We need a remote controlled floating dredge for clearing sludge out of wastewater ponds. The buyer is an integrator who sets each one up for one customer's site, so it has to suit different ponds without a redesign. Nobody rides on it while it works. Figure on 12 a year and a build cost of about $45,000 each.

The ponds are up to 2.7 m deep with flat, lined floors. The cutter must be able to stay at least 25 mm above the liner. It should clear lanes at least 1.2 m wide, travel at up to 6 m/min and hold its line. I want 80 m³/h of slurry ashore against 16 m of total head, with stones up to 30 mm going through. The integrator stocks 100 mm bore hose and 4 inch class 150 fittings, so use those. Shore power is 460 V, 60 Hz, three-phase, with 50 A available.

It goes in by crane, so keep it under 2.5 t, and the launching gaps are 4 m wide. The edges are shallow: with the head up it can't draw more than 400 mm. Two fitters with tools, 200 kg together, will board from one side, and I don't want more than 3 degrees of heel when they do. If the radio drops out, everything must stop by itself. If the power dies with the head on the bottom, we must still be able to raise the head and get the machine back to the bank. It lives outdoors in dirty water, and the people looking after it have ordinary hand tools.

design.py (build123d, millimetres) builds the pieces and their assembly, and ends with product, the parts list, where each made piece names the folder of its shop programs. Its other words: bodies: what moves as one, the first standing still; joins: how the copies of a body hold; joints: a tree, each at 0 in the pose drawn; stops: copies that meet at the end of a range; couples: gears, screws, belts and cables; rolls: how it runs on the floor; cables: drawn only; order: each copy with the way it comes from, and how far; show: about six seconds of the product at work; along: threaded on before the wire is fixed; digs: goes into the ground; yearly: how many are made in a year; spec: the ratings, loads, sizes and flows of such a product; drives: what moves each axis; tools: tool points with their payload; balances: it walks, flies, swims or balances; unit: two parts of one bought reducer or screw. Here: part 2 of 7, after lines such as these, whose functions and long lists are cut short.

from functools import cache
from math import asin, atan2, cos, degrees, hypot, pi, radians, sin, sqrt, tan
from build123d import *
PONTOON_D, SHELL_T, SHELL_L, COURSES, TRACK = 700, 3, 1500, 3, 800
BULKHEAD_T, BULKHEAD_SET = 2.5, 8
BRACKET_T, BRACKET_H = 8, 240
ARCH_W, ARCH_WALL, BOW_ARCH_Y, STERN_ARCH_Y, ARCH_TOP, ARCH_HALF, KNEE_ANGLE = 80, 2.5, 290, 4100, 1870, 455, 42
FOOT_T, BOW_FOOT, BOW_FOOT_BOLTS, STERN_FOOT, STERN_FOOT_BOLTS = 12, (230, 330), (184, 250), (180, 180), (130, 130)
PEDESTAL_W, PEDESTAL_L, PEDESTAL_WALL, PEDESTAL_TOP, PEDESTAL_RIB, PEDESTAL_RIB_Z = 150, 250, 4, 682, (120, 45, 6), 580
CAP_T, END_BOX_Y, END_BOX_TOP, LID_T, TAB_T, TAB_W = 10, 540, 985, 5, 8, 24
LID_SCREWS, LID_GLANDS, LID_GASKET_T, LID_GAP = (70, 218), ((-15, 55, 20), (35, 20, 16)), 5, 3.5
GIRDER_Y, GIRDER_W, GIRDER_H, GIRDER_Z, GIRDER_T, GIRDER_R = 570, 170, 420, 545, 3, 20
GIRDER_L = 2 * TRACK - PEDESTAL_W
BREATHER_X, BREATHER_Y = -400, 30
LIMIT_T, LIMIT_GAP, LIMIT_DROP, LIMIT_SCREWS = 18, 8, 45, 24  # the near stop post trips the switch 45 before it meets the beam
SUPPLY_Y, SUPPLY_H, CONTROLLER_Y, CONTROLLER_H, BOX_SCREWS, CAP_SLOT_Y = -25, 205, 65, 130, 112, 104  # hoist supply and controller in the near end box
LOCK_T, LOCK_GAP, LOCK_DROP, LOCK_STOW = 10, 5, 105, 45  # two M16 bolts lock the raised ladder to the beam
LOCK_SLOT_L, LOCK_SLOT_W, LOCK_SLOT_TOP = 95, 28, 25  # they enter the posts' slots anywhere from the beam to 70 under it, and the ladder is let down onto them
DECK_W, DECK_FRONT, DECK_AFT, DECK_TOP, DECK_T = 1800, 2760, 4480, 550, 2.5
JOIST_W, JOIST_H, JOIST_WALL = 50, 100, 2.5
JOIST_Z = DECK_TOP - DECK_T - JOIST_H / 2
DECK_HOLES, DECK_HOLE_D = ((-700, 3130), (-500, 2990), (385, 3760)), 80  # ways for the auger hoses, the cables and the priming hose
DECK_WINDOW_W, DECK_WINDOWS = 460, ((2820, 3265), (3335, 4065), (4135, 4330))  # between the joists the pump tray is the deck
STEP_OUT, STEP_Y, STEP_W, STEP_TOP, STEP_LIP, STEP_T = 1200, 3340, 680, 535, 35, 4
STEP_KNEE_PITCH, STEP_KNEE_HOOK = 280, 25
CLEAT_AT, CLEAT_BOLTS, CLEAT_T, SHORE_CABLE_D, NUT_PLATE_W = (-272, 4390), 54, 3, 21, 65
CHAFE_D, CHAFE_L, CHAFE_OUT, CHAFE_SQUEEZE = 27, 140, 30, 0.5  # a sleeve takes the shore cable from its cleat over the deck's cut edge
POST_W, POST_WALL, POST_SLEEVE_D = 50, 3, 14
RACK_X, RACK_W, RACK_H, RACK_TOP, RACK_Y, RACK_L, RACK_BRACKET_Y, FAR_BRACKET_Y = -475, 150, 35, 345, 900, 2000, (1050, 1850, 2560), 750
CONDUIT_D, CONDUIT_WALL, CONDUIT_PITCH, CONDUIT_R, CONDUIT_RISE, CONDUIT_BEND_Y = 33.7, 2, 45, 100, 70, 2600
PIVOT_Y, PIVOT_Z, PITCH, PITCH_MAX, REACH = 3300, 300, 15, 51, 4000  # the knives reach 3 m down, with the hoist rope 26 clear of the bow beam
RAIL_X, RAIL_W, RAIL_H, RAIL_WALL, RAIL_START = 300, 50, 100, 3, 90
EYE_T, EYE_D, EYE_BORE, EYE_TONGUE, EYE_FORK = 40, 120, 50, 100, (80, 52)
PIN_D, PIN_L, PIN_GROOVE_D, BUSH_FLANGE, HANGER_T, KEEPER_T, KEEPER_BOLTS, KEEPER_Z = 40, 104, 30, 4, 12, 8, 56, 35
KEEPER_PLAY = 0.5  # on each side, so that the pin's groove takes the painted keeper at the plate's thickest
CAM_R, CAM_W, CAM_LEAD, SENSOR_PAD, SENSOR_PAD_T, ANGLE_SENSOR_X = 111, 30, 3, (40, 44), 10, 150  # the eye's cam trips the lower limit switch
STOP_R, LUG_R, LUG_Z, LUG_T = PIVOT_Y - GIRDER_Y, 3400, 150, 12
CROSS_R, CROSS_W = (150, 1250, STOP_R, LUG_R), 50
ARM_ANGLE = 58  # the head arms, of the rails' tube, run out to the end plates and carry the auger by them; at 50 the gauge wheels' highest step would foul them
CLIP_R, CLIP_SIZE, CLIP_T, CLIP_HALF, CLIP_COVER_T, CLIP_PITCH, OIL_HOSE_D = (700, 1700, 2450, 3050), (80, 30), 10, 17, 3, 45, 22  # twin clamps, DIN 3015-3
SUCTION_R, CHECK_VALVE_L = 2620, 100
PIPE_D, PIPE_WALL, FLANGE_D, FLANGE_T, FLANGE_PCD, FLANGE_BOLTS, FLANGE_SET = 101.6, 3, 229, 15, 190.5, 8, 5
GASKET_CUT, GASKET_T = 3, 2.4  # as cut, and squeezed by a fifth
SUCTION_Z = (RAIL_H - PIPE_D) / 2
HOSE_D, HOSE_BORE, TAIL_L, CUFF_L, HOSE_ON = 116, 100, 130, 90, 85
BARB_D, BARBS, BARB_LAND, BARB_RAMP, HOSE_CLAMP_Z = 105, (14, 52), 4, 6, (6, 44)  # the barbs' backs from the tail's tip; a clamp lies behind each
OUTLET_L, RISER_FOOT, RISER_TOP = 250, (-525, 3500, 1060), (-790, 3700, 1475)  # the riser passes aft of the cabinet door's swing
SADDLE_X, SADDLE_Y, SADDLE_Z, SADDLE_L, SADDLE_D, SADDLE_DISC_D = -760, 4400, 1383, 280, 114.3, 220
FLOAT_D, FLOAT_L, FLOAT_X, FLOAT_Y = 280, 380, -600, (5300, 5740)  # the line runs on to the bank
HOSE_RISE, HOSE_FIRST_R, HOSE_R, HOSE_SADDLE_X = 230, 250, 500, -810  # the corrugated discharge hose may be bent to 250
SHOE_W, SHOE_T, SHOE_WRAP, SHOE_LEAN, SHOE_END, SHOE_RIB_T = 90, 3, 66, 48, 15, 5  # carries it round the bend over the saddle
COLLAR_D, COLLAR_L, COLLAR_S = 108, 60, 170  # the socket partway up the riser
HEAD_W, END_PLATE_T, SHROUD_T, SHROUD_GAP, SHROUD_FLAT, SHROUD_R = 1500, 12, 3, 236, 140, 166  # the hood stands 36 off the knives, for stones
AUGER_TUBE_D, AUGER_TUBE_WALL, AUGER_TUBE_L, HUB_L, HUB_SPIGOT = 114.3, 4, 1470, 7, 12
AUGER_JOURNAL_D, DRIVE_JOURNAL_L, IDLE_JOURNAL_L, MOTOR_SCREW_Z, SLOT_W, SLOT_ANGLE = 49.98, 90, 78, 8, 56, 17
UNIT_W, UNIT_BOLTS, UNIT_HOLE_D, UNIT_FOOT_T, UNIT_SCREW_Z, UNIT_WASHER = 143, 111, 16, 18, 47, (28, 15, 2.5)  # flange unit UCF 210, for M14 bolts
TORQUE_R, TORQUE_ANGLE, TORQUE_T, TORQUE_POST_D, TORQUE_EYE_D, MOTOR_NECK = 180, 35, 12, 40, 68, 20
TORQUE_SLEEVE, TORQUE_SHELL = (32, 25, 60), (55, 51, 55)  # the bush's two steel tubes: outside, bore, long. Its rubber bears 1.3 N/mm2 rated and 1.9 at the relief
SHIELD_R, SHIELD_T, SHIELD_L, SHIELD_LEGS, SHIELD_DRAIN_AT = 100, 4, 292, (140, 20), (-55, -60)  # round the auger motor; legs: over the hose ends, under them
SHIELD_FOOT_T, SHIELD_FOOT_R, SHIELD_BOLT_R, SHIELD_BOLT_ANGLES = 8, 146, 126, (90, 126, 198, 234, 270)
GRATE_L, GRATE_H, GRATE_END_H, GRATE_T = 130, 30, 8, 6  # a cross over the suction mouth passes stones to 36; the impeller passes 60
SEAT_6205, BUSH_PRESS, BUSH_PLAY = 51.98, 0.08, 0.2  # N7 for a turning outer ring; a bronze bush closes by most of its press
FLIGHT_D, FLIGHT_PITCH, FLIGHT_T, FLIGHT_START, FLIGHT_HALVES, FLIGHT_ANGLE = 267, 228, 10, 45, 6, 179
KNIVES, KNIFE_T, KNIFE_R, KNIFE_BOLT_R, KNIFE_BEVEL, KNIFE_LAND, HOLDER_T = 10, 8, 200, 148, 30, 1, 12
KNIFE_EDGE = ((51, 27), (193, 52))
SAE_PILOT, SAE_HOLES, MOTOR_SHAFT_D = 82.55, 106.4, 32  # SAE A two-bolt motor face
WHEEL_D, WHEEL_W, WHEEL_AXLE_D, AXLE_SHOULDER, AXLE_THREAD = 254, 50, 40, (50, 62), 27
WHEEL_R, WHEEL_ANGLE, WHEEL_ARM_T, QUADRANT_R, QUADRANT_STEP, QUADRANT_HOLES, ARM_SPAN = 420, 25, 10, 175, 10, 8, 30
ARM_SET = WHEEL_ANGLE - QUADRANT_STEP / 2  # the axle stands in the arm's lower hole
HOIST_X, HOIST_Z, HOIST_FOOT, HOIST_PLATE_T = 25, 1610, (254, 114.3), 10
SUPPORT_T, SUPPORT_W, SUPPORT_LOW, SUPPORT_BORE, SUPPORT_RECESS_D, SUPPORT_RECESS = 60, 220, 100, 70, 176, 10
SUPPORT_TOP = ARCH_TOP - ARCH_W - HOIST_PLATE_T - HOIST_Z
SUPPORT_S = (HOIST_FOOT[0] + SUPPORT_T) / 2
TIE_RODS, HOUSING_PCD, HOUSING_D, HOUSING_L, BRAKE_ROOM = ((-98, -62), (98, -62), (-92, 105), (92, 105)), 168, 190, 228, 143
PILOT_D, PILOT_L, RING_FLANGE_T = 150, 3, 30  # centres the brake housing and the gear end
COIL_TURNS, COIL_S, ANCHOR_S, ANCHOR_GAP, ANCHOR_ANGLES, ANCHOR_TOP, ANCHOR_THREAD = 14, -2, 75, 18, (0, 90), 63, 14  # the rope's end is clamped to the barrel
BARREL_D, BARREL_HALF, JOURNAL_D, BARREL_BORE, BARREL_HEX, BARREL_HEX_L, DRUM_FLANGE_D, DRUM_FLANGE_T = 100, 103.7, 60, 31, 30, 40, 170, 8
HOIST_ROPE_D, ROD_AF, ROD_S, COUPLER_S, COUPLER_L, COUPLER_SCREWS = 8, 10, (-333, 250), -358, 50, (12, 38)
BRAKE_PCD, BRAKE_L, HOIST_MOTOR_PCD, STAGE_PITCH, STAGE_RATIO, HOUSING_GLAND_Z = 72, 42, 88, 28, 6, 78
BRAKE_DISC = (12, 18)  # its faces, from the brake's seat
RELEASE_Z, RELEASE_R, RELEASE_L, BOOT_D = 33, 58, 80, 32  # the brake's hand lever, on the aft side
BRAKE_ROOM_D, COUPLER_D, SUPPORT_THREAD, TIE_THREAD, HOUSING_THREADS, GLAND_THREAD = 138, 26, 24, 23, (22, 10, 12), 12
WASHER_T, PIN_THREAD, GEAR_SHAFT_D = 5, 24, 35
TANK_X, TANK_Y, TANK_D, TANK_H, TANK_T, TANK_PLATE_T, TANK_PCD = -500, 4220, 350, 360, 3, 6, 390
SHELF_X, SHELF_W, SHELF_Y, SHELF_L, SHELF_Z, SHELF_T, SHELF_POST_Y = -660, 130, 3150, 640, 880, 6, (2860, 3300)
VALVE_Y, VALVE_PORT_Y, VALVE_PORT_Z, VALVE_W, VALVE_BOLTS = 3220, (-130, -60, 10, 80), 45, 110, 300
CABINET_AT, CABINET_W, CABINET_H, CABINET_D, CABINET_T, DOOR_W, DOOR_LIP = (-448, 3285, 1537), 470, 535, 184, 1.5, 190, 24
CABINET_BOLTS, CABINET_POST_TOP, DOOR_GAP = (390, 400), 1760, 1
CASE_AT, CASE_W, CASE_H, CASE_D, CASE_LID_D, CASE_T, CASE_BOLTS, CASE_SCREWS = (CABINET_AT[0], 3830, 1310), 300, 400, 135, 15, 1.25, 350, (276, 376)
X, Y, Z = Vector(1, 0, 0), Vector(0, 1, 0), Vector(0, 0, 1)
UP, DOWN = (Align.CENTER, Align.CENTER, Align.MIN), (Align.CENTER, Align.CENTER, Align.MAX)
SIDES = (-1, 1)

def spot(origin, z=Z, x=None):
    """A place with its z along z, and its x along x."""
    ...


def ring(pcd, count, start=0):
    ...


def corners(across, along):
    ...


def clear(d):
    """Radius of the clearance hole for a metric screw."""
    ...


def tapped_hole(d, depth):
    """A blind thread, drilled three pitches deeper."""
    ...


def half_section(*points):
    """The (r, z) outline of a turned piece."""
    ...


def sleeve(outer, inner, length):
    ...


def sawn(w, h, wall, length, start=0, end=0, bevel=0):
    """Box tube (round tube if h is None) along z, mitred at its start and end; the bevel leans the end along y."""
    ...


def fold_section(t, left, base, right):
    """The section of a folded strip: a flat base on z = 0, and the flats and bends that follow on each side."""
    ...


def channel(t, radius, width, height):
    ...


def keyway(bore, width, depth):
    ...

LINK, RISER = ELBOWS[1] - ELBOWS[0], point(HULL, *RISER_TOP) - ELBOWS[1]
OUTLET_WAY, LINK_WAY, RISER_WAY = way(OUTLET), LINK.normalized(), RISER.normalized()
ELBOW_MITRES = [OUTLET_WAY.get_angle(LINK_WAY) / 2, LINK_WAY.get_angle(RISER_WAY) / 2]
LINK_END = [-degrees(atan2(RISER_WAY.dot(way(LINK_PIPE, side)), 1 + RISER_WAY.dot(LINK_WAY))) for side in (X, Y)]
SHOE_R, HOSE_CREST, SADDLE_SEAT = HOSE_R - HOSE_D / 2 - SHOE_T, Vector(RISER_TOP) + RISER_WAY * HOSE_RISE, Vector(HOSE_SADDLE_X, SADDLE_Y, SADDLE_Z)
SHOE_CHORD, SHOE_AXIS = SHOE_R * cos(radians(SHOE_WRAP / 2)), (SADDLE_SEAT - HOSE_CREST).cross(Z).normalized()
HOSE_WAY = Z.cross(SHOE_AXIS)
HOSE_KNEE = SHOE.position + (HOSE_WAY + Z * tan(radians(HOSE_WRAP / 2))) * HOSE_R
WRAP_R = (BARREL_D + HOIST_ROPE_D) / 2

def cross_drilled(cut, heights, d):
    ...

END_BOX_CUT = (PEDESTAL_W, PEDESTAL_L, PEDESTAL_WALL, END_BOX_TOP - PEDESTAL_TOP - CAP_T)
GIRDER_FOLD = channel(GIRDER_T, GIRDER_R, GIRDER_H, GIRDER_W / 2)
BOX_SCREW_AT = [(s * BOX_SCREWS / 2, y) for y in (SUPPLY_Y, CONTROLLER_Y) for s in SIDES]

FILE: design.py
def make_pedestal_rib():
    width, reach, t = PEDESTAL_RIB
    with BuildPart() as part:
        with BuildSketch():
            Rectangle(width, reach, align=(Align.CENTER, Align.MAX))
            fillet(vertices().group_by(Axis.Y)[0], 8)
        extrude(amount=t)
    return part.part


def make_pedestal_cap():
    """Its origin is under the end box's middle."""
    with BuildPart() as part:
        with BuildSketch():
            with Locations((0, 30)):
                RectangleRounded(PEDESTAL_W, 350, 6)
            with Locations((0, CAP_SLOT_Y)):
                SlotOverall(100, 26, mode=Mode.SUBTRACT)  # cable way
        extrude(amount=CAP_T)
        with Locations(*BOX_SCREW_AT):
            Hole(3)
    return part.part


def make_end_box():
    return sawn(*END_BOX_CUT)


def make_lid_tab():
    with BuildPart() as part:
        with BuildSketch():
            RectangleRounded(110, TAB_W, 2)
        extrude(amount=TAB_T)
        with Locations(*[(s * LID_SCREWS[0] / 2, 0) for s in SIDES]):
            Hole(3)
    return part.part


def box_lid(glands):
    with BuildPart() as part:
        with BuildSketch():
            RectangleRounded(PEDESTAL_W, PEDESTAL_L + 6, 10)
        extrude(amount=LID_T)
        with Locations(*corners(*LID_SCREWS)):
            Hole(clear(6))
        for x, y, d in glands:
            with Locations((x, y)):
                Hole(d / 2)
    return part.part


def make_lid_gasket():
    """Covers the box's rim and its tabs, all round the screws"""
    with BuildPart() as part:
        with BuildSketch():
            RectangleRounded(PEDESTAL_W, PEDESTAL_L + 6, 10)
            RectangleRounded(PEDESTAL_W - 24, LID_SCREWS[1] - TAB_W, 6, mode=Mode.SUBTRACT)
        extrude(amount=LID_GASKET_T)
        with Locations(*corners(*LID_SCREWS)):
            Hole(clear(6))
    return part.part


def make_hoist_lid():
    return box_lid(LID_GLANDS)


def make_locker_lid():
    return box_lid([])


def make_girder_half():
    """Two of these, toe to toe, make the bow beam: the hole is a breather on top and a drain below."""
    with BuildPart() as part:
        extrude(fold_section(*GIRDER_FOLD), GIRDER_L / 2, both=True)
        with Locations(spot((GIRDER_H / 2, BREATHER_X, GIRDER_W / 2 - BREATHER_Y), X)):
            Hole(10, 6)
    return part.part


def make_breather():
    with BuildPart() as part:
        revolve(half_section((0, -12), (9, -12), (10, -8), (10, 0), (18, 0), (18, 18), (36, 18), (36, 46), (26, 58), (0, 62)), Axis.Z)
    return part.part


def make_limit_bracket():
    """Its origin is behind the switch's middle."""
    with BuildPart() as part:
        with BuildSketch():
            with Locations((0, LIMIT_DROP)):
                Rectangle(60, LIMIT_DROP + 25, align=(Align.CENTER, Align.MAX))
            fillet(vertices().group_by(Axis.Y)[0], 8)
        extrude(amount=BRACKET_T)
        with Locations(*[(0, s * LIMIT_SCREWS / 2) for s in SIDES]):
            Hole(2.5)
    return part.part


def make_limit_switch():
    with BuildPart() as part:
        Box(40, 40, LIMIT_T, align=UP)
        with Locations(*[(0, s * LIMIT_SCREWS / 2, LIMIT_T) for s in SIDES]):
            CounterBoreHole(clear(5), 5, 6)
    return part.part


def make_sensor_pad():
    with BuildPart() as part:
        with BuildSketch():
            RectangleRounded(*SENSOR_PAD, 4)
        extrude(amount=SENSOR_PAD_T)
        with Locations(*[(0, s * LIMIT_SCREWS / 2) for s in SIDES]):
            Hole(2.5)
    return part.part


def make_angle_sensor():
    with BuildPart() as part:
        add(make_limit_switch())
        with Locations(spot((20, 0, LIMIT_T / 2), X)):
            Cylinder(6, 14, align=UP)
    return part.part


def make_lock_lug():
    """The bolt goes into the stop post from the hole at the origin, and is stowed in the other."""
    with BuildPart() as part:
        with BuildSketch():
            with Locations((LOCK_STOW / 2, LOCK_DROP)):
                Rectangle(LOCK_STOW + 48, LOCK_DROP + 24, align=(Align.CENTER, Align.MAX))
            fillet(vertices().group_by(Axis.Y)[0], 20)
        extrude(amount=LOCK_T)
        with Locations((0, 0), (LOCK_STOW, 0)):
            Hole(8)
    return part.part


def boxed_unit(width, length, height):
    """An electrical unit with two screw lugs and a terminal cover."""
    with BuildPart() as part:
        Box(width, length, height, align=UP)
        Box(BOX_SCREWS + 16, 30, 4, align=UP)
        with Locations((0, 0, height)):
            Box(width - 20, 30, 12, align=UP)
        with Locations(*[(s * BOX_SCREWS / 2, 0) for s in SIDES]):
            Hole(clear(6))
    return part.part


def make_hoist_supply():
    return boxed_unit(92, 124, SUPPLY_H)


def make_hoist_controller():
    return boxed_unit(76, 44, CONTROLLER_H)


# Deck

DECK_BEAM_CUT = (JOIST_W, JOIST_H, JOIST_WALL, DECK_W - 20)
DECK_RAIL_CUT = (JOIST_W, JOIST_H, JOIST_WALL, DECK_AFT - DECK_FRONT - 2 * JOIST_W)
DECK_JOIST_CUT = (JOIST_W, JOIST_H, JOIST_WALL, 2 * TRACK - JOIST_W)
FORE_STRINGER_CUT = (POST_W, POST_W, POST_WALL, PIVOT_Y - DECK_FRONT - 1.5 * JOIST_W)  # under the cabinet's posts
AFT_STRINGER_CUT = (POST_W, POST_W, POST_WALL, STERN_ARCH_Y - PIVOT_Y - JOIST_W)
CLEAT_BOLT_AT = [(CLEAT_AT[0] + s * CLEAT_BOLTS / 2, CLEAT_AT[1]) for s in SIDES]
CABINET_POST_CUT = (POST_W, POST_W, POST_WALL, CABINET_POST_TOP - DECK_TOP)
POST_SLEEVE_CUT = (POST_SLEEVE_D, None, 2.5, POST_W)  # keeps the bolts from crushing the post
CABINET_POST_HOLES = [CABINET_AT[2] - DECK_TOP + s * CABINET_BOLTS[1] / 2 for s in SIDES]
CONTROL_POST_CUT, CONTROL_POST_HOLES = (POST_W, POST_W, 2, CASE_AT[2] + CASE_H / 2 - DECK_TOP), [CASE_AT[2] - DECK_TOP + s * CASE_BOLTS / 2 for s in SIDES]
SHELF_POST_CUT = (POST_W, POST_W, POST_WALL, SHELF_Z - DECK_TOP)
STEP_FOLD, STEP_L = channel(STEP_T, 4, STEP_W, STEP_LIP), STEP_OUT - TRACK - JOIST_W / 2
STERN_BOLT_AT = [(s * TRACK + u, STERN_ARCH_Y + v) for s in SIDES for u, v in corners(*STERN_FOOT_BOLTS)]
TANK_BOLT_AT = [(TANK_X + u, TANK_Y + v) for u, v in ring(TANK_PCD, 4)]


def make_deck_beam():
    return sawn(*DECK_BEAM_CUT)


def make_deck_rail():
    return sawn(*DECK_RAIL_CUT)


def make_deck_joist():
    return sawn(*DECK_JOIST_CUT)


def make_fore_stringer():
    return sawn(*FORE_STRINGER_CUT)


def make_aft_stringer():
    return sawn(*AFT_STRINGER_CUT)


def make_nut_plate():
    """Backs the deck under a bolt of the stern arch; its origin is under the leg."""
    with BuildPart() as part:
        with Locations((JOIST_W / 2, JOIST_W / 2)):
            Box(NUT_PLATE_W, NUT_PLATE_W, BRACKET_T, align=Align.MIN)
        with Locations(corners(*STERN_FOOT_BOLTS)[-1]):
            Hole(clear(16))
    return part.part


def make_deck_grommet():
    r = DECK_HOLE_D / 2
    with BuildPart() as part:
        revolve(half_section((r - 4, -6), (r - 1, -6), (r + 0.4, -4), (r + 0.4, 0), (r + 6, 0), (r + 6, 3), (r - 2, 3), (r - 4, 1)), Axis.Z)
    return part.part


def make_chafe_sleeve():
    return sleeve(CHAFE_D, SHORE_CABLE_D, CHAFE_L)


def make_cable_cleat():
    """Presses the shore cable, in its sleeve, onto the deck."""
    with BuildPart() as part:
        with BuildSketch(Plane.XZ):
            Rectangle(CLEAT_BOLTS + 22, CLEAT_T, align=(Align.CENTER, Align.MIN))
            SlotOverall(2 * (CHAFE_D - CHAFE_SQUEEZE + CLEAT_T), CHAFE_D + 2 * CLEAT_T, rotation=90)
            SlotOverall(2 * (CHAFE_D - CHAFE_SQUEEZE), CHAFE_D, rotation=90, mode=Mode.SUBTRACT)
        extrude(amount=12, both=True)
        split(bisect_by=Plane.XY)
        with Locations(*[(s * CLEAT_BOLTS / 2, 0) for s in SIDES]):
            Hole(clear(8))
    return part.part


def make_deck_plate():
    """Drawn in the hull's x and y."""
    with BuildPart() as part:
        with BuildSketch():
            with Locations((0, (DECK_FRONT + DECK_AFT) / 2)):
                RectangleRounded(DECK_W, DECK_AFT - DECK_FRONT, 10)
            with Locations(*DECK_HOLES):
                Circle(DECK_HOLE_D / 2, mode=Mode.SUBTRACT)
            for fore, aft in DECK_WINDOWS:
                with Locations((0, (fore + aft) / 2)):
                    RectangleRounded(DECK_WINDOW_W, aft - fore, 20, mode=Mode.SUBTRACT)
        extrude(amount=DECK_T)
        with Locations(*STERN_BOLT_AT):
            Hole(clear(16))
        with Locations(*TANK_BOLT_AT):
            Hole(clear(10))
        with Locations(*CLEAT_BOLT_AT):
            Hole(clear(8))
    return part.part


def make_step():
    with BuildPart() as part:
        extrude(fold_section(*STEP_FOLD), STEP_L / 2, both=True)
    return part.part


def make_step_knee():
    """Drawn in the hull's x and z. It takes the whole height of the deck rail and hooks under it."""
    top, face, under, tip = STEP_TOP - STEP_T, -TRACK - JOIST_W / 2, JOIST_Z - JOIST_H / 2, 10 - STEP_OUT
    with BuildPart() as part:
        with BuildSketch():
            Polygon((tip, top), (tip, top - 20), (face - 25, under - STEP_KNEE_HOOK), (face + JOIST_W - 5, under - STEP_KNEE_HOOK), (face + JOIST_W - 5, under), (face, under), (face, top), align=None)
        extrude(amount=STEP_T)
    return part.part


def make_cabinet_post():
    return cross_drilled(CABINET_POST_CUT, CABINET_POST_HOLES, POST_SLEEVE_D + 0.1)


def make_control_post():
    return cross_drilled(CONTROL_POST_CUT, CONTROL_POST_HOLES, POST_SLEEVE_D + 0.1)


def make_post_sleeve():
    return sawn(*POST_SLEEVE_CUT)


def make_shelf_post():
    return sawn(*SHELF_POST_CUT)


def make_valve_shelf():
    with BuildPart() as part:
        with BuildSketch():
            RectangleRounded(SHELF_W, SHELF_L, 10)
        extrude(amount=SHELF_T)
        with Locations(*[(0, VALVE_Y - SHELF_Y + s * VALVE_BOLTS / 2) for s in SIDES]):
            Hole(clear(10))
    return part.part


RACK_FOLD = channel(DECK_T, 4, RACK_W, RACK_H)
CONDUIT_CUT = (CONDUIT_D, None, CONDUIT_WALL, RACK_L)


def make_rack():
    with BuildPart() as part:
        extrude(fold_section(*RACK_FOLD), RACK_L / 2, both=True)
    return part.part


def make_rack_bracket():
    """Drawn in the hull's x and z."""
    top, tip = RACK_TOP - RACK_H, RACK_X + RACK_W / 2 + 5
    with BuildPart() as part:
        with BuildSketch():
            Polygon((tip, top), (-660, top), (-660, 130), (-490, 130), (tip, top - 40), align=None)
            with Locations((RACK_X, top)):
                Rectangle(RACK_W - 16, RACK_H - DECK_T, align=(Align.CENTER, Align.MIN))
            with Locations((-TRACK, 0)):
                Circle(PONTOON_D / 2 + 0.1, mode=Mode.SUBTRACT)
            with Locations((-600, top)):
                Rectangle(200, 60, align=(Align.MAX, Align.CENTER), mode=Mode.SUBTRACT)
        extrude(amount=BRACKET_T)
    return part.part


def make_conduit():
    return sawn(*CONDUIT_CUT)


def make_bent_conduit():
    run = CONDUIT_BEND_Y - RACK_Y
    with BuildPart() as part:
        with BuildLine(Plane.YZ):
            Line((0, 0), (run, 0))
            JernArc((run, 0), (1, 0), CONDUIT_R, 90)
            Line((run + CONDUIT_R, CONDUIT_R), (run + CONDUIT_R, CONDUIT_R + CONDUIT_RISE))
        with BuildSketch(Plane.XZ):
            Circle(CONDUIT_D / 2)
            Circle(CONDUIT_D / 2 - CONDUIT_WALL, mode=Mode.SUBTRACT)
        sweep()
    return part.part


def make_cable_bush():
    """Pushed into a conduit's end; its flange bears on z = 0."""
    r, grip = CONDUIT_D / 2, CONDUIT_D / 2 - CONDUIT_WALL + 0.25
    with BuildPart() as part:
        revolve(half_section((11.5, -BRACKET_T), (grip - 1, -BRACKET_T), (grip, 1 - BRACKET_T), (grip, 0), (r, 0), (r, 2), (12.5, 2), (11.5, 1)), Axis.Z)
    return part.part


def make_conduit_clamp():
    with BuildPart() as part:
        with BuildSketch():
            Rectangle(RACK_W - 2, CONDUIT_D + 10, align=(Align.CENTER, Align.MIN))
            with Locations(*[(k * CONDUIT_PITCH, 0) for k in (-1, 0, 1)]):
                SlotOverall(2 * CONDUIT_D + 0.4, CONDUIT_D + 0.4, rotation=90, mode=Mode.SUBTRACT)
        extrude(amount=BRACKET_T)
    return part.part


# Ladder

BACK_R = REACH - SHROUD_GAP - SHROUD_T
LADDER_RAIL_CUT = (RAIL_W, RAIL_H, RAIL_WALL, BACK_R - RAIL_START)
CROSS_TUBE_CUT = (CROSS_W, CROSS_W, RAIL_WALL, 2 * RAIL_X + RAIL_W)
STOP_POST_CUT = (CROSS_W, CROSS_W, RAIL_WALL, GIRDER_Z - PIVOT_Z - RAIL_H / 2 - CROSS_W)
LOCK_SLOT_Z = STOP_POST_CUT[3] - LOCK_SLOT_TOP - LOCK_SLOT_L / 2
HEAD_ARM_L = (HEAD_W / 2 - RAIL_X - RAIL_W / 2 - RAIL_W / 2 / cos(radians(ARM_ANGLE))) / sin(radians(ARM_ANGLE))  # its outer wall meets the end plate in a vee, welded over its whole height
HEAD_ARM_CUT = (RAIL_W, RAIL_H, RAIL_WALL, HEAD_ARM_L, ARM_ANGLE - 90, ARM_ANGLE)
ARM_R = BACK_R - HEAD_ARM_L * cos(radians(ARM_ANGLE))
SUCTION_PIPE_CUT = (PIPE_D, None, PIPE_WALL, REACH - SHROUD_GAP - SUCTION_R - FLANGE_SET)
OUTLET_PIPE_CUT = (PIPE_D, None, PIPE_WALL, OUTLET_L, 0, ELBOW_MITRES[0])
LINK_PIPE_CUT = (PIPE_D, None, PIPE_WALL, LINK.length, -ELBOW_MITRES[0], *LINK_END)
RISER_PIPE_CUT = (PIPE_D, None, PIPE_WALL, RISER.length - TAIL_L, -ELBOW_MITRES[1], 0)
SADDLE_TUBE_CUT = (SADDLE_D, None, 3, SADDLE_L)
SADDLE_ARM_CUT = (POST_W, POST_W, POST_WALL, SADDLE_Y - SADDLE_D / 2 - STERN_ARCH_Y - ARCH_W / 2)
SHOE_FOLD = (SHOE_T, [], SHOE_END, [(-SHOE_WRAP, SHOE_R), SHOE_END])
RISER_COLLAR_CUT = (COLLAR_D, None, PIPE_WALL, COLLAR_L)


def make_ladder_rail():
    return sawn(*LADDER_RAIL_CUT)


def make_cross_tube():
    return sawn(*CROSS_TUBE_CUT)


def make_stop_post():
    """The lock bolt's slot is in the outer wall; the inner one stays whole for the limit switch."""
    with BuildPart() as part:
        add(sawn(*STOP_POST_CUT))
        with BuildSketch(Plane((0, CROSS_W / 2, LOCK_SLOT_Z), x_dir=Z, z_dir=Y)):
            SlotOverall(LOCK_SLOT_L, LOCK_SLOT_W)
        extrude(amount=-RAIL_WALL, mode=Mode.SUBTRACT)
    return part.part


def make_head_arm():
    return sawn(*HEAD_ARM_CUT)


def make_pivot_eye():
    """Its forked tongue enters the rail; its cam comes under the switch at the ladder's lowest."""
    with BuildPart() as part:
        with BuildSketch():
            Circle(EYE_D / 2)
            Rectangle(RAIL_START, RAIL_H, align=(Align.MAX, Align.CENTER))
            Rectangle(RAIL_START + EYE_TONGUE, RAIL_H - 4 * RAIL_WALL, align=(Align.MAX, Align.CENTER))
            Rectangle(CAM_R, CAM_W, 90 - PITCH_MAX - CAM_LEAD, align=(Align.MIN, Align.MAX))
            with Locations((-RAIL_START - EYE_TONGUE, 0)):
                SlotOverall(2 * EYE_FORK[0], EYE_FORK[1], mode=Mode.SUBTRACT)
        extrude(amount=EYE_T)
        Hole(EYE_BORE / 2)
        chamfer(part.edges().filter_by(GeomType.CIRCLE).filter_by(lambda e: e.radius < EYE_BORE / 2 + 0.5), 0.5)
    return part.part


def make_pivot_bush():
    seat, bore, length = (EYE_BORE + BUSH_PRESS) / 2, PIN_D / 2, EYE_T / 2 - 1
    with BuildPart() as part:
        revolve(half_section((bore + 0.5, -BUSH_FLANGE), (35, -BUSH_FLANGE), (35, 0), (seat, 0), (seat, length - 1), (seat - 0.5, length), (bore + 0.5, length), (bore, length - 0.5), (bore, 0.5 - BUSH_FLANGE)), Axis.Z)
    return part.part


def make_pivot_pin():
    """The hanger's face, on which the keeper lies, is z = 0."""
    r, stub = (PIN_D - BUSH_PLAY) / 2, KEEPER_T + 8
    with BuildPart() as part:
        revolve(half_section((0, -stub), (r - 1, -stub), (r, 1 - stub), (r, -KEEPER_T - KEEPER_PLAY), (PIN_GROOVE_D / 2, -KEEPER_T - KEEPER_PLAY), (PIN_GROOVE_D / 2, KEEPER_PLAY), (r, KEEPER_PLAY),
                             (r, PIN_L - stub - 2), (r - 1, PIN_L - stub), (0, PIN_L - stub)), Axis.Z)
    return part.part


def make_hanger():
    """Its notch takes the deck joist; all four are bored in line after welding."""
    under = JOIST_Z - JOIST_H / 2 - PIVOT_Z
    with BuildPart() as part:
        with BuildSketch():
            Circle(55)
            with Locations((0, under)):
                Rectangle(180, JOIST_H - 10, align=(Align.CENTER, Align.MIN))
            make_hull()
            with Locations((0, under)):
                Rectangle(JOIST_W + 0.4, JOIST_H, align=(Align.CENTER, Align.MIN), mode=Mode.SUBTRACT)
        extrude(amount=HANGER_T)
        Hole(PIN_D / 2)
        with Locations(*[(s * KEEPER_BOLTS / 2, KEEPER_Z) for s in SIDES]):
            Hole(5)
    return part.part


def make_keeper():
    with BuildPart() as part:
        with BuildSketch():
            RectangleRounded(90, 2 * KEEPER_Z - PIN_GROOVE_D - 0.6, 4)
        extrude(amount=KEEPER_T)
        with Locations(*[(s * KEEPER_BOLTS / 2, 0) for s in SIDES]):
            Hole(clear(10))
    return part.part


def make_hoist_lug():
    """Its origin is in the eye; the notch takes the cross tube."""
    top = RAIL_H / 2 + CROSS_W - LUG_Z
    with BuildPart() as part:
        with BuildSketch():
            Circle(24)
            with Locations((0, top)):
                Rectangle(100, CROSS_W - 10, align=(Align.CENTER, Align.MAX))
            make_hull()
            with Locations((0, top)):
                Rectangle(CROSS_W + 0.4, CROSS_W, align=(Align.CENTER, Align.MAX), mode=Mode.SUBTRACT)
        extrude(amount=LUG_T)
        Hole(6.5)
    return part.part


def clip_plate(t, hole_r):
    with BuildPart() as part:
        with BuildSketch():
            RectangleRounded(*CLIP_SIZE, 3)
        extrude(amount=t)
        Hole(hole_r)
    return part.part


def make_hose_clip():
    """The weld plate of a twin hose clamp."""
    return clip_plate(CLIP_T, 4)


def make_clip_half():
    with BuildPart() as part:
        add(clip_plate(CLIP_HALF, clear(8)))
        with Locations(*[spot((s * CLIP_PITCH / 2, 0, CLIP_HALF), Y) for s in SIDES]):
            Hole(OIL_HOSE_D / 2 + 0.1)
    return part.part


def make_clip_cover():
    return clip_plate(CLIP_COVER_T, clear(8))


def make_suction_pipe():
    return sawn(*SUCTION_PIPE_CUT)


def make_hose_tail():
    """Two barbs, and a lead-in for the hose."""
    r, bore, crest = PIPE_D / 2, PIPE_D / 2 - PIPE_WALL, BARB_D / 2
    first, second = (TAIL_L - back for back in BARBS)
    with BuildPart() as part:
        revolve(half_section((bore, 0), (r, 0), (r, second), (crest, second), (crest, second + BARB_LAND), (r, second + BARB_LAND + BARB_RAMP), (r, first), (crest, first), (crest, first + BARB_LAND),
                             (HOSE_BORE / 2 - 0.5, TAIL_L), (bore, TAIL_L)), Axis.Z)
    return part.part


def make_outlet_pipe():
    return sawn(*OUTLET_PIPE_CUT)


def make_link_pipe():
    return sawn(*LINK_PIPE_CUT)


def make_riser_pipe():
    return sawn(*RISER_PIPE_CUT)


def make_riser_collar():
    return sawn(*RISER_COLLAR_CUT)


FLANGE_HOLES = ring(FLANGE_PCD, FLANGE_BOLTS, 22.5)


def flange_ring(bore, t, hole):
    """4 inch class 150."""
    with BuildPart() as part:
        add(sleeve(FLANGE_D, bore, t))
        with Locations(*FLANGE_HOLES):
            Hole(hole / 2)
    return part.part


def make_pipe_flange():
    return flange_ring(PIPE_D + 0.4, FLANGE_T, 19)


def make_flange_gasket():
    return flange_ring(PIPE_D - 1.6, GASKET_CUT, 19)


def make_check_valve():
    """A lugged swing check valve; the flap is drawn lifted by the flow."""
    with BuildPart() as part:
        for z in (0, CHECK_VALVE_L - 22):
            with Locations((0, 0, z)):
                add(flange_ring(100, 22, 16))
        add(sleeve(146, 100, CHECK_VALVE_L))
        with Locations((0, 44, CHECK_VALVE_L / 2)):
            Box(64, 6, 80)
    return part.part


def make_hose_cuff():
    return sleeve(HOSE_D, HOSE_BORE, CUFF_L)


def make_hose_clamp():
    with BuildPart() as part:
        add(sleeve(HOSE_D + 2, HOSE_D - 1, 24))
        with Locations(spot((0, HOSE_D / 2 + 7, 12), X)):
            Cylinder(7, 56)
    return part.part


def make_discharge_hose():
    """From the riser over the saddle and down to the water; drawn in the hull's frame."""
    start = Vector(RISER_TOP) - RISER_WAY * HOSE_ON
    with BuildPart() as part:
        with BuildLine():
            FilletPolyline(start, HOSE_CREST, HOSE_KNEE, (HOSE_KNEE.X, HOSE_KNEE.Y, 0), (FLOAT_X, FLOAT_Y[0] - 70, 0), (FLOAT_X, FLOAT_Y[-1] + FLOAT_L + 60, 0), radius=(HOSE_FIRST_R, *[HOSE_R] * 3))
        with BuildSketch(Plane(start, z_dir=RISER_WAY)):
            Circle(HOSE_D / 2)
            Circle(HOSE_BORE / 2, mode=Mode.SUBTRACT)
        sweep()
    return part.part


def make_hose_float():
    """Two halves bolted round the hose, drawn as one"""
    with BuildPart() as part:
        r, R = HOSE_D / 2 - 0.5, FLOAT_D / 2
        revolve(half_section((r, 0), (R - 40, 0), (R, 50), (R, FLOAT_L - 50), (R - 40, FLOAT_L), (r, FLOAT_L)), Axis.Z)
    return part.part


def make_saddle_tube():
    return sawn(*SADDLE_TUBE_CUT)


def make_saddle_arm():
    return sawn(*SADDLE_ARM_CUT)

def make_saddle_disc():
    return sleeve(SADDLE_DISC_D, 12, BULKHEAD_T)


def make_saddle_rib():
    """Stands askew on the saddle's tube, in the hose's plane."""
    seat = SADDLE_D + 0.2
    with BuildPart() as part:
        with BuildSketch():
            Circle(SHOE_R)
            with Locations((SHOE_CHORD, 0)):
                Rectangle(SHOE_R, SHOE_R, align=(Align.MIN, Align.CENTER), mode=Mode.INTERSECT)
                SlotOverall((seat + SHOE_RIB_T * HOSE_WAY.X) / HOSE_WAY.Y, seat, -SHOE_LEAN, mode=Mode.SUBTRACT)
        extrude(amount=SHOE_RIB_T)
    return part.part


def make_saddle_shoe():
    with BuildPart() as part:
        extrude(fold_section(*SHOE_FOLD), SHOE_W / 2, both=True)
    return part.part


# Cutterhead

SHROUD_FOLD = (SHROUD_T, [(40, SHROUD_R), 50], SHROUD_FLAT, [(90, SHROUD_R), SHROUD_FLAT, (30, SHROUD_R), 50])
AUGER_TUBE_CUT = (AUGER_TUBE_D, None, AUGER_TUBE_WALL, AUGER_TUBE_L)
FACE_BOLTS = [(s * SAE_HOLES / 2, 0) for s in SIDES]
HUB_GAP = (HEAD_W - AUGER_TUBE_L) / 2 - HUB_L
UNIT_BOLT_AT = ring(UNIT_BOLTS * sqrt(2), 4, 45 + SLOT_ANGLE)
QUADRANT_AT = [X.rotate(Axis.Z, ARM_SPAN / 2 - ARM_SET - k * QUADRANT_STEP) * QUADRANT_R for k in range(QUADRANT_HOLES)]
ARM_BOLT_AT = [X.rotate(Axis.Z, s * ARM_SPAN / 2) * QUADRANT_R for s in SIDES]
MOTOR_OUT = DRIVE_JOURNAL_L - HUB_GAP - END_PLATE_T + MOTOR_NECK  # the motor's face, from the end plate
TORQUE_POST_L, TORQUE_EYE_Z = (MOTOR_OUT - (TORQUE_T + tube[2]) / 2 for tube in (TORQUE_SLEEVE, TORQUE_SHELL))
SHIELD_FOLD = (SHIELD_T, [], SHIELD_LEGS[0], [(180, SHIELD_R), SHIELD_LEGS[1]])
SHIELD_BOLT_AT = [Vector(SHIELD_LEGS[0] - 20, SHIELD_BOLT_R), *[X.rotate(Axis.Z, angle) * SHIELD_BOLT_R for angle in SHIELD_BOLT_ANGLES]]
AXLE_L = AXLE_SHOULDER[1] + WHEEL_W + 1
MOTOR_SCREW_AT = [Rot(0, 0, angle) * spot((AUGER_JOURNAL_D / 2, 0, MOTOR_SCREW_Z - DRIVE_JOURNAL_L), X) for angle in (90, 210)]
INSERT_SCREW_AT = [Rot(0, 0, angle) * spot((31.2, 0, UNIT_SCREW_Z), X) for angle in (120, 240)]


def make_shroud():
    with BuildPart() as part:
        extrude(fold_section(*SHROUD_FOLD), HEAD_W / 2, both=True)
        with Locations((SUCTION_Z, 0)):
            Hole(PIPE_D / 2 + 0.2, 10)
    return part.part


def grate_bar(notch_y):
    """Arched, so that a stone rolls off it; two are halved into each other, with the notches dressed to a tight fit, and welded there. The cross bar's ends bear on the hood."""
    with BuildPart() as part:
        with BuildSketch():
            with BuildLine():
                back = ThreePointArc((GRATE_L / 2, GRATE_END_H), (0, GRATE_H), (-GRATE_L / 2, GRATE_END_H))
                Polyline(back @ 1, (-GRATE_L / 2, 0), (GRATE_L / 2, 0), back @ 0)
            make_face()
            with Locations((0, notch_y)):
                Rectangle(GRATE_T, GRATE_H, mode=Mode.SUBTRACT)
        extrude(amount=GRATE_T)
    return part.part


def make_grate_bar():
    return grate_bar(GRATE_H)


def make_grate_cross_bar():
    return grate_bar(0)


def make_end_plate():
    """x points back along the ladder, y up. Its lower edge stays above the knives' cut, and the auger's journal enters by the slot."""
    with BuildPart() as part:
        with BuildSketch():
            Polygon((256, -100), (256, 140), (140, 256), (-118, 256), (-216, 194), (-140, -100), (-60, -138), (30, -195), (178, -226), align=None)
            fillet(vertices(), 20)
            with Locations(X.rotate(Axis.Z, SLOT_ANGLE) * -KNIFE_R / 2):
                SlotCenterToCenter(KNIFE_R, SLOT_W, SLOT_ANGLE, mode=Mode.SUBTRACT)
        extrude(amount=END_PLATE_T)
        with Locations(*UNIT_BOLT_AT):
            Hole(7)
        with Locations(*QUADRANT_AT, *[bolt.rotate(Axis.Z, TORQUE_ANGLE) for bolt in SHIELD_BOLT_AT]):
            Hole(6)
    return part.part


def make_auger_tube():
    return sawn(*AUGER_TUBE_CUT)


def hub_outline(journal_l):
    """The outer face is z = 0; the spigot enters the tube. The journal slides in its bearing until the set screws are tightened."""
    r, spigot, journal = AUGER_TUBE_D / 2, AUGER_TUBE_D / 2 - AUGER_TUBE_WALL - 0.3, AUGER_JOURNAL_D / 2
    return ((journal - 1, -journal_l), (journal, 1 - journal_l), (journal, -2), (journal + 2, 0), (r - 1, 0), (r, 1), (r, HUB_L), (spigot, HUB_L), (spigot, HUB_L + HUB_SPIGOT - 1), (spigot - 1, HUB_L + HUB_SPIGOT))


def make_drive_hub():
    """The motor hangs in its hollow journal, on a key and two set screws."""
    r = MOTOR_SHAFT_D / 2
    with BuildPart() as part:
        revolve(half_section((r + 1, -DRIVE_JOURNAL_L), *hub_outline(DRIVE_JOURNAL_L), (r, HUB_L + HUB_SPIGOT), (r, 1 - DRIVE_JOURNAL_L)), Axis.Z)
        extrude(keyway(MOTOR_SHAFT_D, 10, 3.3), DRIVE_JOURNAL_L, both=True, mode=Mode.SUBTRACT)
        with Locations(*MOTOR_SCREW_AT):
            Hole(4, 12)
    return part.part


def make_idle_hub():
    with BuildPart() as part:
        revolve(half_section((0, -IDLE_JOURNAL_L), *hub_outline(IDLE_JOURNAL_L), (0, HUB_L + HUB_SPIGOT)), Axis.Z)
    return part.part


def make_bearing_housing():
    """Its foot bears on z = 0. The insert swivels 2 degrees in it; that seat is not drawn"""
    with BuildPart() as part:
        with BuildSketch():
            RectangleRounded(UNIT_W, UNIT_W, 16)
        extrude(amount=UNIT_FOOT_T)
        revolve(half_section((0, 0), (58, 0), (56, 34), (50, 40), (0, 40)), Axis.Z)
        with Locations(spot((0, 55, 26), Y)):
            Cylinder(4, 16, align=UP)  # grease nipple
        revolve(half_section((0, 0), (31.3, 0), (31.3, 11.8), (38.1, 11.8), (38.1, 32.2), (31.3, 32.2), (31.3, 40), (0, 40)), Axis.Z, mode=Mode.SUBTRACT)
        with Locations(*corners(UNIT_BOLTS, UNIT_BOLTS)):
            Hole(UNIT_HOLE_D / 2)
    return part.part


def make_bearing_insert():
    with BuildPart() as part:
        revolve(half_section((25, 3), (31.2, 3), (31.2, 12), (38, 12), (38, 32), (31.2, 32), (31.2, 54.6), (25, 54.6)), Axis.Z)
        with Locations(*INSERT_SCREW_AT):
            Hole(4, 8)
    return part.part


def make_bearing_washer():
    return sleeve(*UNIT_WASHER)


def make_torque_arm():
    """Holds the motor against turning only, so that it follows the auger's journal. The post lies along x."""
    with BuildPart() as part:
        with BuildSketch():
            Circle(SAE_HOLES / 2 + 20)
            with Locations((TORQUE_R, 0)):
                Circle(TORQUE_EYE_D / 2 + 14)
            make_hull()
        extrude(amount=TORQUE_T)
        Hole(SAE_PILOT / 2 + 0.15)
        with Locations((TORQUE_R, 0)):
            Hole(TORQUE_EYE_D / 2 + 0.15)
        with Locations(*ring(SAE_HOLES, 2, 90)):
            Hole(6)
    return part.part


def make_torque_eye():
    r, bore, length = TORQUE_EYE_D / 2, TORQUE_SHELL[0] / 2, TORQUE_SHELL[2]
    with BuildPart() as part:
        revolve(half_section((bore + 1, 0), (r - 0.5, 0), (r, 0.5), (r, length - 0.5), (r - 0.5, length), (bore + 1, length), (bore, length - 1), (bore, 1)), Axis.Z)
    return part.part


def make_torque_post():
    """Its pin carries the bush's sleeve, which an end washer clamps against the shoulder."""
    r, pin, tip = TORQUE_POST_D / 2, TORQUE_SLEEVE[1] / 2 - 0.04, TORQUE_POST_L + TORQUE_SLEEVE[2] - 1
    with BuildPart() as part:
        revolve(half_section((0, 0), (r, 0), (r, TORQUE_POST_L), (pin + 0.5, TORQUE_POST_L), (pin, TORQUE_POST_L + 0.5), (pin, tip - 1), (pin - 1, tip), (0, tip)), Axis.Z)
        with Locations((0, 0, tip)):
            tapped_hole(12, PIN_THREAD)
    return part.part


def make_torque_sleeve():
    with BuildPart() as part:
        add(sleeve(*TORQUE_SLEEVE))
        chamfer(part.edges().filter_by(GeomType.CIRCLE).group_by(SortBy.RADIUS)[0], 0.8)
    return part.part


def make_torque_bush():
    return sleeve(TORQUE_SHELL[1], TORQUE_SLEEVE[0], TORQUE_SHELL[2])


def make_torque_shell():
    return sleeve(TORQUE_SHELL[0] + BUSH_PRESS, *TORQUE_SHELL[1:])


def make_motor_shield():
    """A skid ahead of and under the motor and its hose ends. It takes a snag into the end plate, and touches neither motor nor arm."""
    with BuildPart() as part:
        extrude(fold_section(*SHIELD_FOLD), SHIELD_L / 2, both=True)
    return part.part


def make_shield_foot():
    """Goes round the bearing unit, and bridges the end plate's slot."""
    inner = SHIELD_R - 2
    with BuildPart() as part:
        with BuildSketch():
            Circle(SHIELD_FOOT_R)
            Circle(inner, mode=Mode.SUBTRACT)
            split(bisect_by=Plane.YZ, keep=Keep.BOTTOM)
            for side, leg in zip((1, -1), SHIELD_LEGS):
                with Locations((leg / 2, side * (inner + SHIELD_FOOT_R) / 2)):
                    Rectangle(leg, SHIELD_FOOT_R - inner)
            fillet(vertices().filter_by(lambda v: v.X > 1 and abs(v.Y) > SHIELD_BOLT_R), 12)
        extrude(amount=SHIELD_FOOT_T)
        with Locations(*SHIELD_BOLT_AT):
            Hole(clear(12))
    return part.part


def make_shield_end():
    """Its origin is on the auger's axis, and x points to the torque post."""
    r, (upper, lower) = SHIELD_R + SHIELD_T, SHIELD_LEGS
    with BuildPart() as part:
        with BuildSketch():
            with BuildLine():
                CenterArc((0, 0), r, 90, 180)
                Polyline((0, -r), (lower, -r), (upper, SHIELD_R), (upper, r), (0, r))
            make_face()
        extrude(amount=SHIELD_T)
        with Locations(SHIELD_DRAIN_AT):
            Hole(12)
    return part.part


def flight_face(r, side):
    """How far a flight's face lies from its middle, along the axis."""
    return side * FLIGHT_T / 2 * hypot(1, FLIGHT_PITCH / (2 * pi * r))


def flight(lefthand):
    """Half a turn."""
    inner, outer = AUGER_TUBE_D / 2 + 0.1, FLIGHT_D / 2
    radii = (inner, 0.65 * inner + 0.35 * outer, outer)
    with BuildPart() as part:
        with BuildLine():
            Helix(FLIGHT_PITCH, FLIGHT_PITCH * FLIGHT_ANGLE / 360, outer, lefthand=lefthand)
        with BuildSketch(Plane.XZ):
            with BuildLine():
                faces = [ThreePointArc(*[(r, flight_face(r, s)) for r in radii]) for s in SIDES]
                Line(faces[0] @ 0, faces[1] @ 0)
                Line(faces[0] @ 1, faces[1] @ 1)
            make_face()
        sweep(is_frenet=True)
    return part.part


def make_right_flight():
    return flight(False)


def make_left_flight():
    return flight(True)


def make_knife_holder():
    """Its origin is on the auger's axis."""
    with BuildPart() as part:
        with BuildSketch():
            Rectangle(KNIFE_BOLT_R, 48, align=(Align.MIN, Align.CENTER))
            with Locations((KNIFE_BOLT_R, 0)):
                Circle(24)
            Circle(AUGER_TUBE_D / 2 + 0.1, mode=Mode.SUBTRACT)
        extrude(amount=HOLDER_T)
        with Locations((KNIFE_BOLT_R, 0)):
            Hole(clear(12))
    return part.part


def knife_blank():
    """Its heel bears on the tube, so one bolt holds it."""
    heel, tip = (Vector(p) for p in KNIFE_EDGE)
    with BuildPart() as part:
        with BuildSketch():
            Polygon(heel, (heel.X - 10, 0), (heel.X, -heel.Y), (KNIFE_BOLT_R + 22, -heel.Y), (KNIFE_R - 1, 10), tip, align=None)
            Circle(AUGER_TUBE_D / 2 + 0.4, mode=Mode.SUBTRACT)
        extrude(amount=KNIFE_T)
        with Locations((KNIFE_BOLT_R, 0)):
            Hole(clear(12))
    return part.part


def make_knife():
    heel, tip = (Vector(p) for p in KNIFE_EDGE)
    with BuildPart() as part:
        add(knife_blank())
        split(bisect_by=Plane(heel + Z * KNIFE_LAND, z_dir=Z.rotate(Axis((0, 0, 0), tip - heel), -KNIFE_BEVEL)), keep=Keep.BOTTOM)
    return part.part


def make_auger_motor():
    """An orbital motor: SAE A face on z = 0, shaft toward +z, ports toward +y."""
    with BuildPart() as part:
        with BuildSketch():
            Circle(52)
            with Locations(*FACE_BOLTS):
                Circle(14)
            make_hull()
        extrude(amount=-18)
        revolve(half_section((0, 6), (SAE_PILOT / 2, 6), (SAE_PILOT / 2, -18), (38, -18), (38, -80), (52, -90), (52, -186), (46, -192), (0, -192)), Axis.Z)
        with Locations((0, 42, -130)):
            Box(80, 44, 84)
        with Locations((0, 0, -192)), PolarLocations(36, 7):
            Cylinder(6, 6, align=DOWN)
        revolve(half_section((0, 6), (17.55, 6), (17.55, -110), (34.3, -110), (34.3, -170), (0, -170)), Axis.Z, mode=Mode.SUBTRACT)
        with Locations(*AUGER_PORTS):
            Hole(11, 13)
        with Locations(*FACE_BOLTS):
            Hole(clear(12), 18)
    return part.part


AUGER_PORTS = [spot((0, 64, z), Y) for z in (-110, -150)]


def make_auger_motor_shaft():
    with BuildPart() as part:
        revolve(half_section((0, 66), (15, 66), (15.99, 65), (15.99, MOTOR_NECK), (17.5, MOTOR_NECK), (17.5, -110.3), (0, -110.3)), Axis.Z)
        with BuildSketch(Plane.XY.offset(-110.3)):
            Circle(26)
            with PolarLocations(24, 6):
                Circle(10)
        extrude(amount=-59.4)
        with Locations((16, 0, 43)):
            Box(6, 10, 40)
    return part.part


def make_gauge_wheel():
    r, R = WHEEL_AXLE_D / 2, WHEEL_D / 2
    with BuildPart() as part:
        revolve(half_section((r + 1, 0), (R - 5, 0), (R, 5), (R, WHEEL_W - 5), (R - 5, WHEEL_W), (r + 1, WHEEL_W), (r, WHEEL_W - 1), (r, 1)), Axis.Z)
    return part.part


def make_gauge_axle():
    """Its shoulder sets the wheel inside the cut."""
    r, (collar_d, start) = WHEEL_AXLE_D / 2 - 0.15, AXLE_SHOULDER
    with BuildPart() as part:
        revolve(half_section((0, 0), (collar_d / 2 - 0.5, 0), (collar_d / 2, 0.5), (collar_d / 2, start), (r, start), (r, AXLE_L - 1), (r - 1, AXLE_L), (0, AXLE_L)), Axis.Z)
        tapped_hole(16, AXLE_THREAD)
        with Locations((0, 0, AXLE_L)):
            tapped_hole(12, PIN_THREAD)
    return part.part


def make_wheel_arm():
    """Its origin is on the auger's axis. The second axle hole halves the end plate's steps."""
    axles = [X.rotate(Axis.Z, -k * QUADRANT_STEP / 2) * WHEEL_R for k in range(2)]
    with BuildPart() as part:
        with BuildSketch():
            with Locations(*ARM_BOLT_AT):
                Circle(20)
            with Locations(*axles):
                Circle(26)
            make_hull()
        extrude(amount=WHEEL_ARM_T)
        with Locations(*ARM_BOLT_AT):
            Hole(clear(12))
        with Locations(*axles):
            Hole(clear(16))
    return part.part


# Hoist

HOIST_BOLT_AT, HOUSING_SCREW_AT, HOIST_MOTOR_SCREW_AT, BRAKE_SCREW_AT = corners(*HOIST_FOOT), ring(HOUSING_PCD, 4, 45), ring(HOIST_MOTOR_PCD, 4, 45), ring(BRAKE_PCD, 3, 90)
TIE_ROD_L = 2 * (SUPPORT_S - SUPPORT_T)
HOUSING_PLUG_Z = BRAKE_ROOM - sum(BRAKE_DISC) / 2
RELEASE_SEAT = spot((RELEASE_R, 0, RELEASE_Z), X)
ANCHOR_AT = [Rot(0, 0, angle) * spot((0, 0, ANCHOR_S), X, Z) for angle in ANCHOR_ANGLES]


def make_hoist_plate():
    with BuildPart() as part:
        with BuildSketch():
            RectangleRounded(450, SUPPORT_W, 10)
        extrude(amount=HOIST_PLATE_T)
        with Locations(*HOIST_BOLT_AT):
            Hole(clear(10))
    return part.part


def make_hoist_support():
    """The drum's side is up."""
    with BuildPart() as part:
        with BuildSketch():
            with Locations((0, (SUPPORT_TOP - SUPPORT_LOW) / 2)):
                RectangleRounded(SUPPORT_W, SUPPORT_TOP + SUPPORT_LOW, 14)
        extrude(amount=SUPPORT_T)
        Hole(SUPPORT_BORE / 2)
        with Locations((0, 0, SUPPORT_T)):
            Hole(SUPPORT_RECESS_D / 2, SUPPORT_RECESS)
        Hole(PILOT_D / 2, PILOT_L + 0.5)
        with Locations(*HOUSING_SCREW_AT):
            tapped_hole(8, HOUSING_THREADS[0])
        with Locations(*TIE_RODS):
            Hole(clear(8))
        with Locations(*[spot((s * HOIST_FOOT[1] / 2, SUPPORT_TOP, SUPPORT_T / 2), Y) for s in SIDES]):
            tapped_hole(10, SUPPORT_THREAD)
    return part.part


def make_drum_bush():
    seat, bore, length = (SUPPORT_BORE + BUSH_PRESS) / 2, JOURNAL_D / 2, SUPPORT_T - SUPPORT_RECESS - 10
    with BuildPart() as part:
        revolve(half_section((bore + 0.5, -3), (42, -3), (42, 0), (seat, 0), (seat, length - 1), (seat - 0.5, length), (bore + 0.5, length), (bore, length - 0.5), (bore, -2.5)), Axis.Z)
    return part.part


def make_drum_barrel():
    r, journal = BARREL_D / 2, (JOURNAL_D - BUSH_PLAY) / 2
    half = [(BARREL_BORE / 2, SUPPORT_S - 1), (journal - 1, SUPPORT_S - 1), (journal, SUPPORT_S - 2), (journal, BARREL_HALF), (r - 0.5, BARREL_HALF), (r, BARREL_HALF - 0.5)]
    with BuildPart() as part:
        revolve(half_section(*half, *[(x, -z) for x, z in half[::-1]]), Axis.Z)
        with BuildSketch(Plane.XY.offset(SUPPORT_S - 1)):
            RegularPolygon(BARREL_HEX / 2, 6, major_radius=False)
        extrude(amount=-BARREL_HEX_L, mode=Mode.SUBTRACT)
        with Locations(*[anchor * Pos(0, 0, r) for anchor in ANCHOR_AT]):
            tapped_hole(8, ANCHOR_THREAD)
    return part.part


def make_drum_flange():
    return sleeve(DRUM_FLANGE_D, BARREL_D + 0.3, DRUM_FLANGE_T)


def make_rope_coil():
    """One layer, with room for the 2.5 turns that bring the ladder level, even 5% oversize; 8 turns stay on at the lowest. The last two lie under the clamps."""
    r = HOIST_ROPE_D / 2
    with BuildPart() as part:
        with BuildSketch(Plane.XZ):
            with Locations((BARREL_D / 2, COIL_S)):
                Rectangle(r + 1, COIL_TURNS * HOIST_ROPE_D, align=(Align.MIN, Align.CENTER))
            with Locations((WRAP_R + 0.1, COIL_S)), GridLocations(0, HOIST_ROPE_D, 1, COIL_TURNS):
                Circle(r - 0.1)
            with Locations((WRAP_R, ANCHOR_S)), GridLocations(0, ANCHOR_GAP, 1, 2):
                Circle(r)
        revolve(axis=Axis.Z)
        with Locations((0, -WRAP_R, ANCHOR_S + ANCHOR_GAP / 2)):
            Box(HOIST_ROPE_D, r + 1, 2 * ANCHOR_GAP, align=DOWN)  # where the rope crosses over
    return part.part


def make_rope_clamp():
    """Drawn from the drum's axis, which lies along x."""
    with BuildPart() as part:
        with Locations((0, 0, ANCHOR_TOP)):
            Box(ANCHOR_GAP + 12, 24, 10, align=DOWN)
        with Locations(spot((0, 0, 0), X)):
            Cylinder(WRAP_R + 1, 40, mode=Mode.SUBTRACT)
            with Locations(*[(0, 0, s * ANCHOR_GAP / 2) for s in SIDES]):
                Torus(WRAP_R, HOIST_ROPE_D / 2, mode=Mode.SUBTRACT)
        with Locations((0, 0, ANCHOR_TOP)):
            Hole(clear(8), 12)
    return part.part


def make_tie_rod():
    with BuildPart() as part:
        Cylinder(8, TIE_ROD_L, align=UP)
        chamfer(part.edges().filter_by(GeomType.CIRCLE), 0.5)
        with Locations((0, 0, 0), (0, 0, TIE_ROD_L)):
            tapped_hole(8, TIE_THREAD)
    return part.part
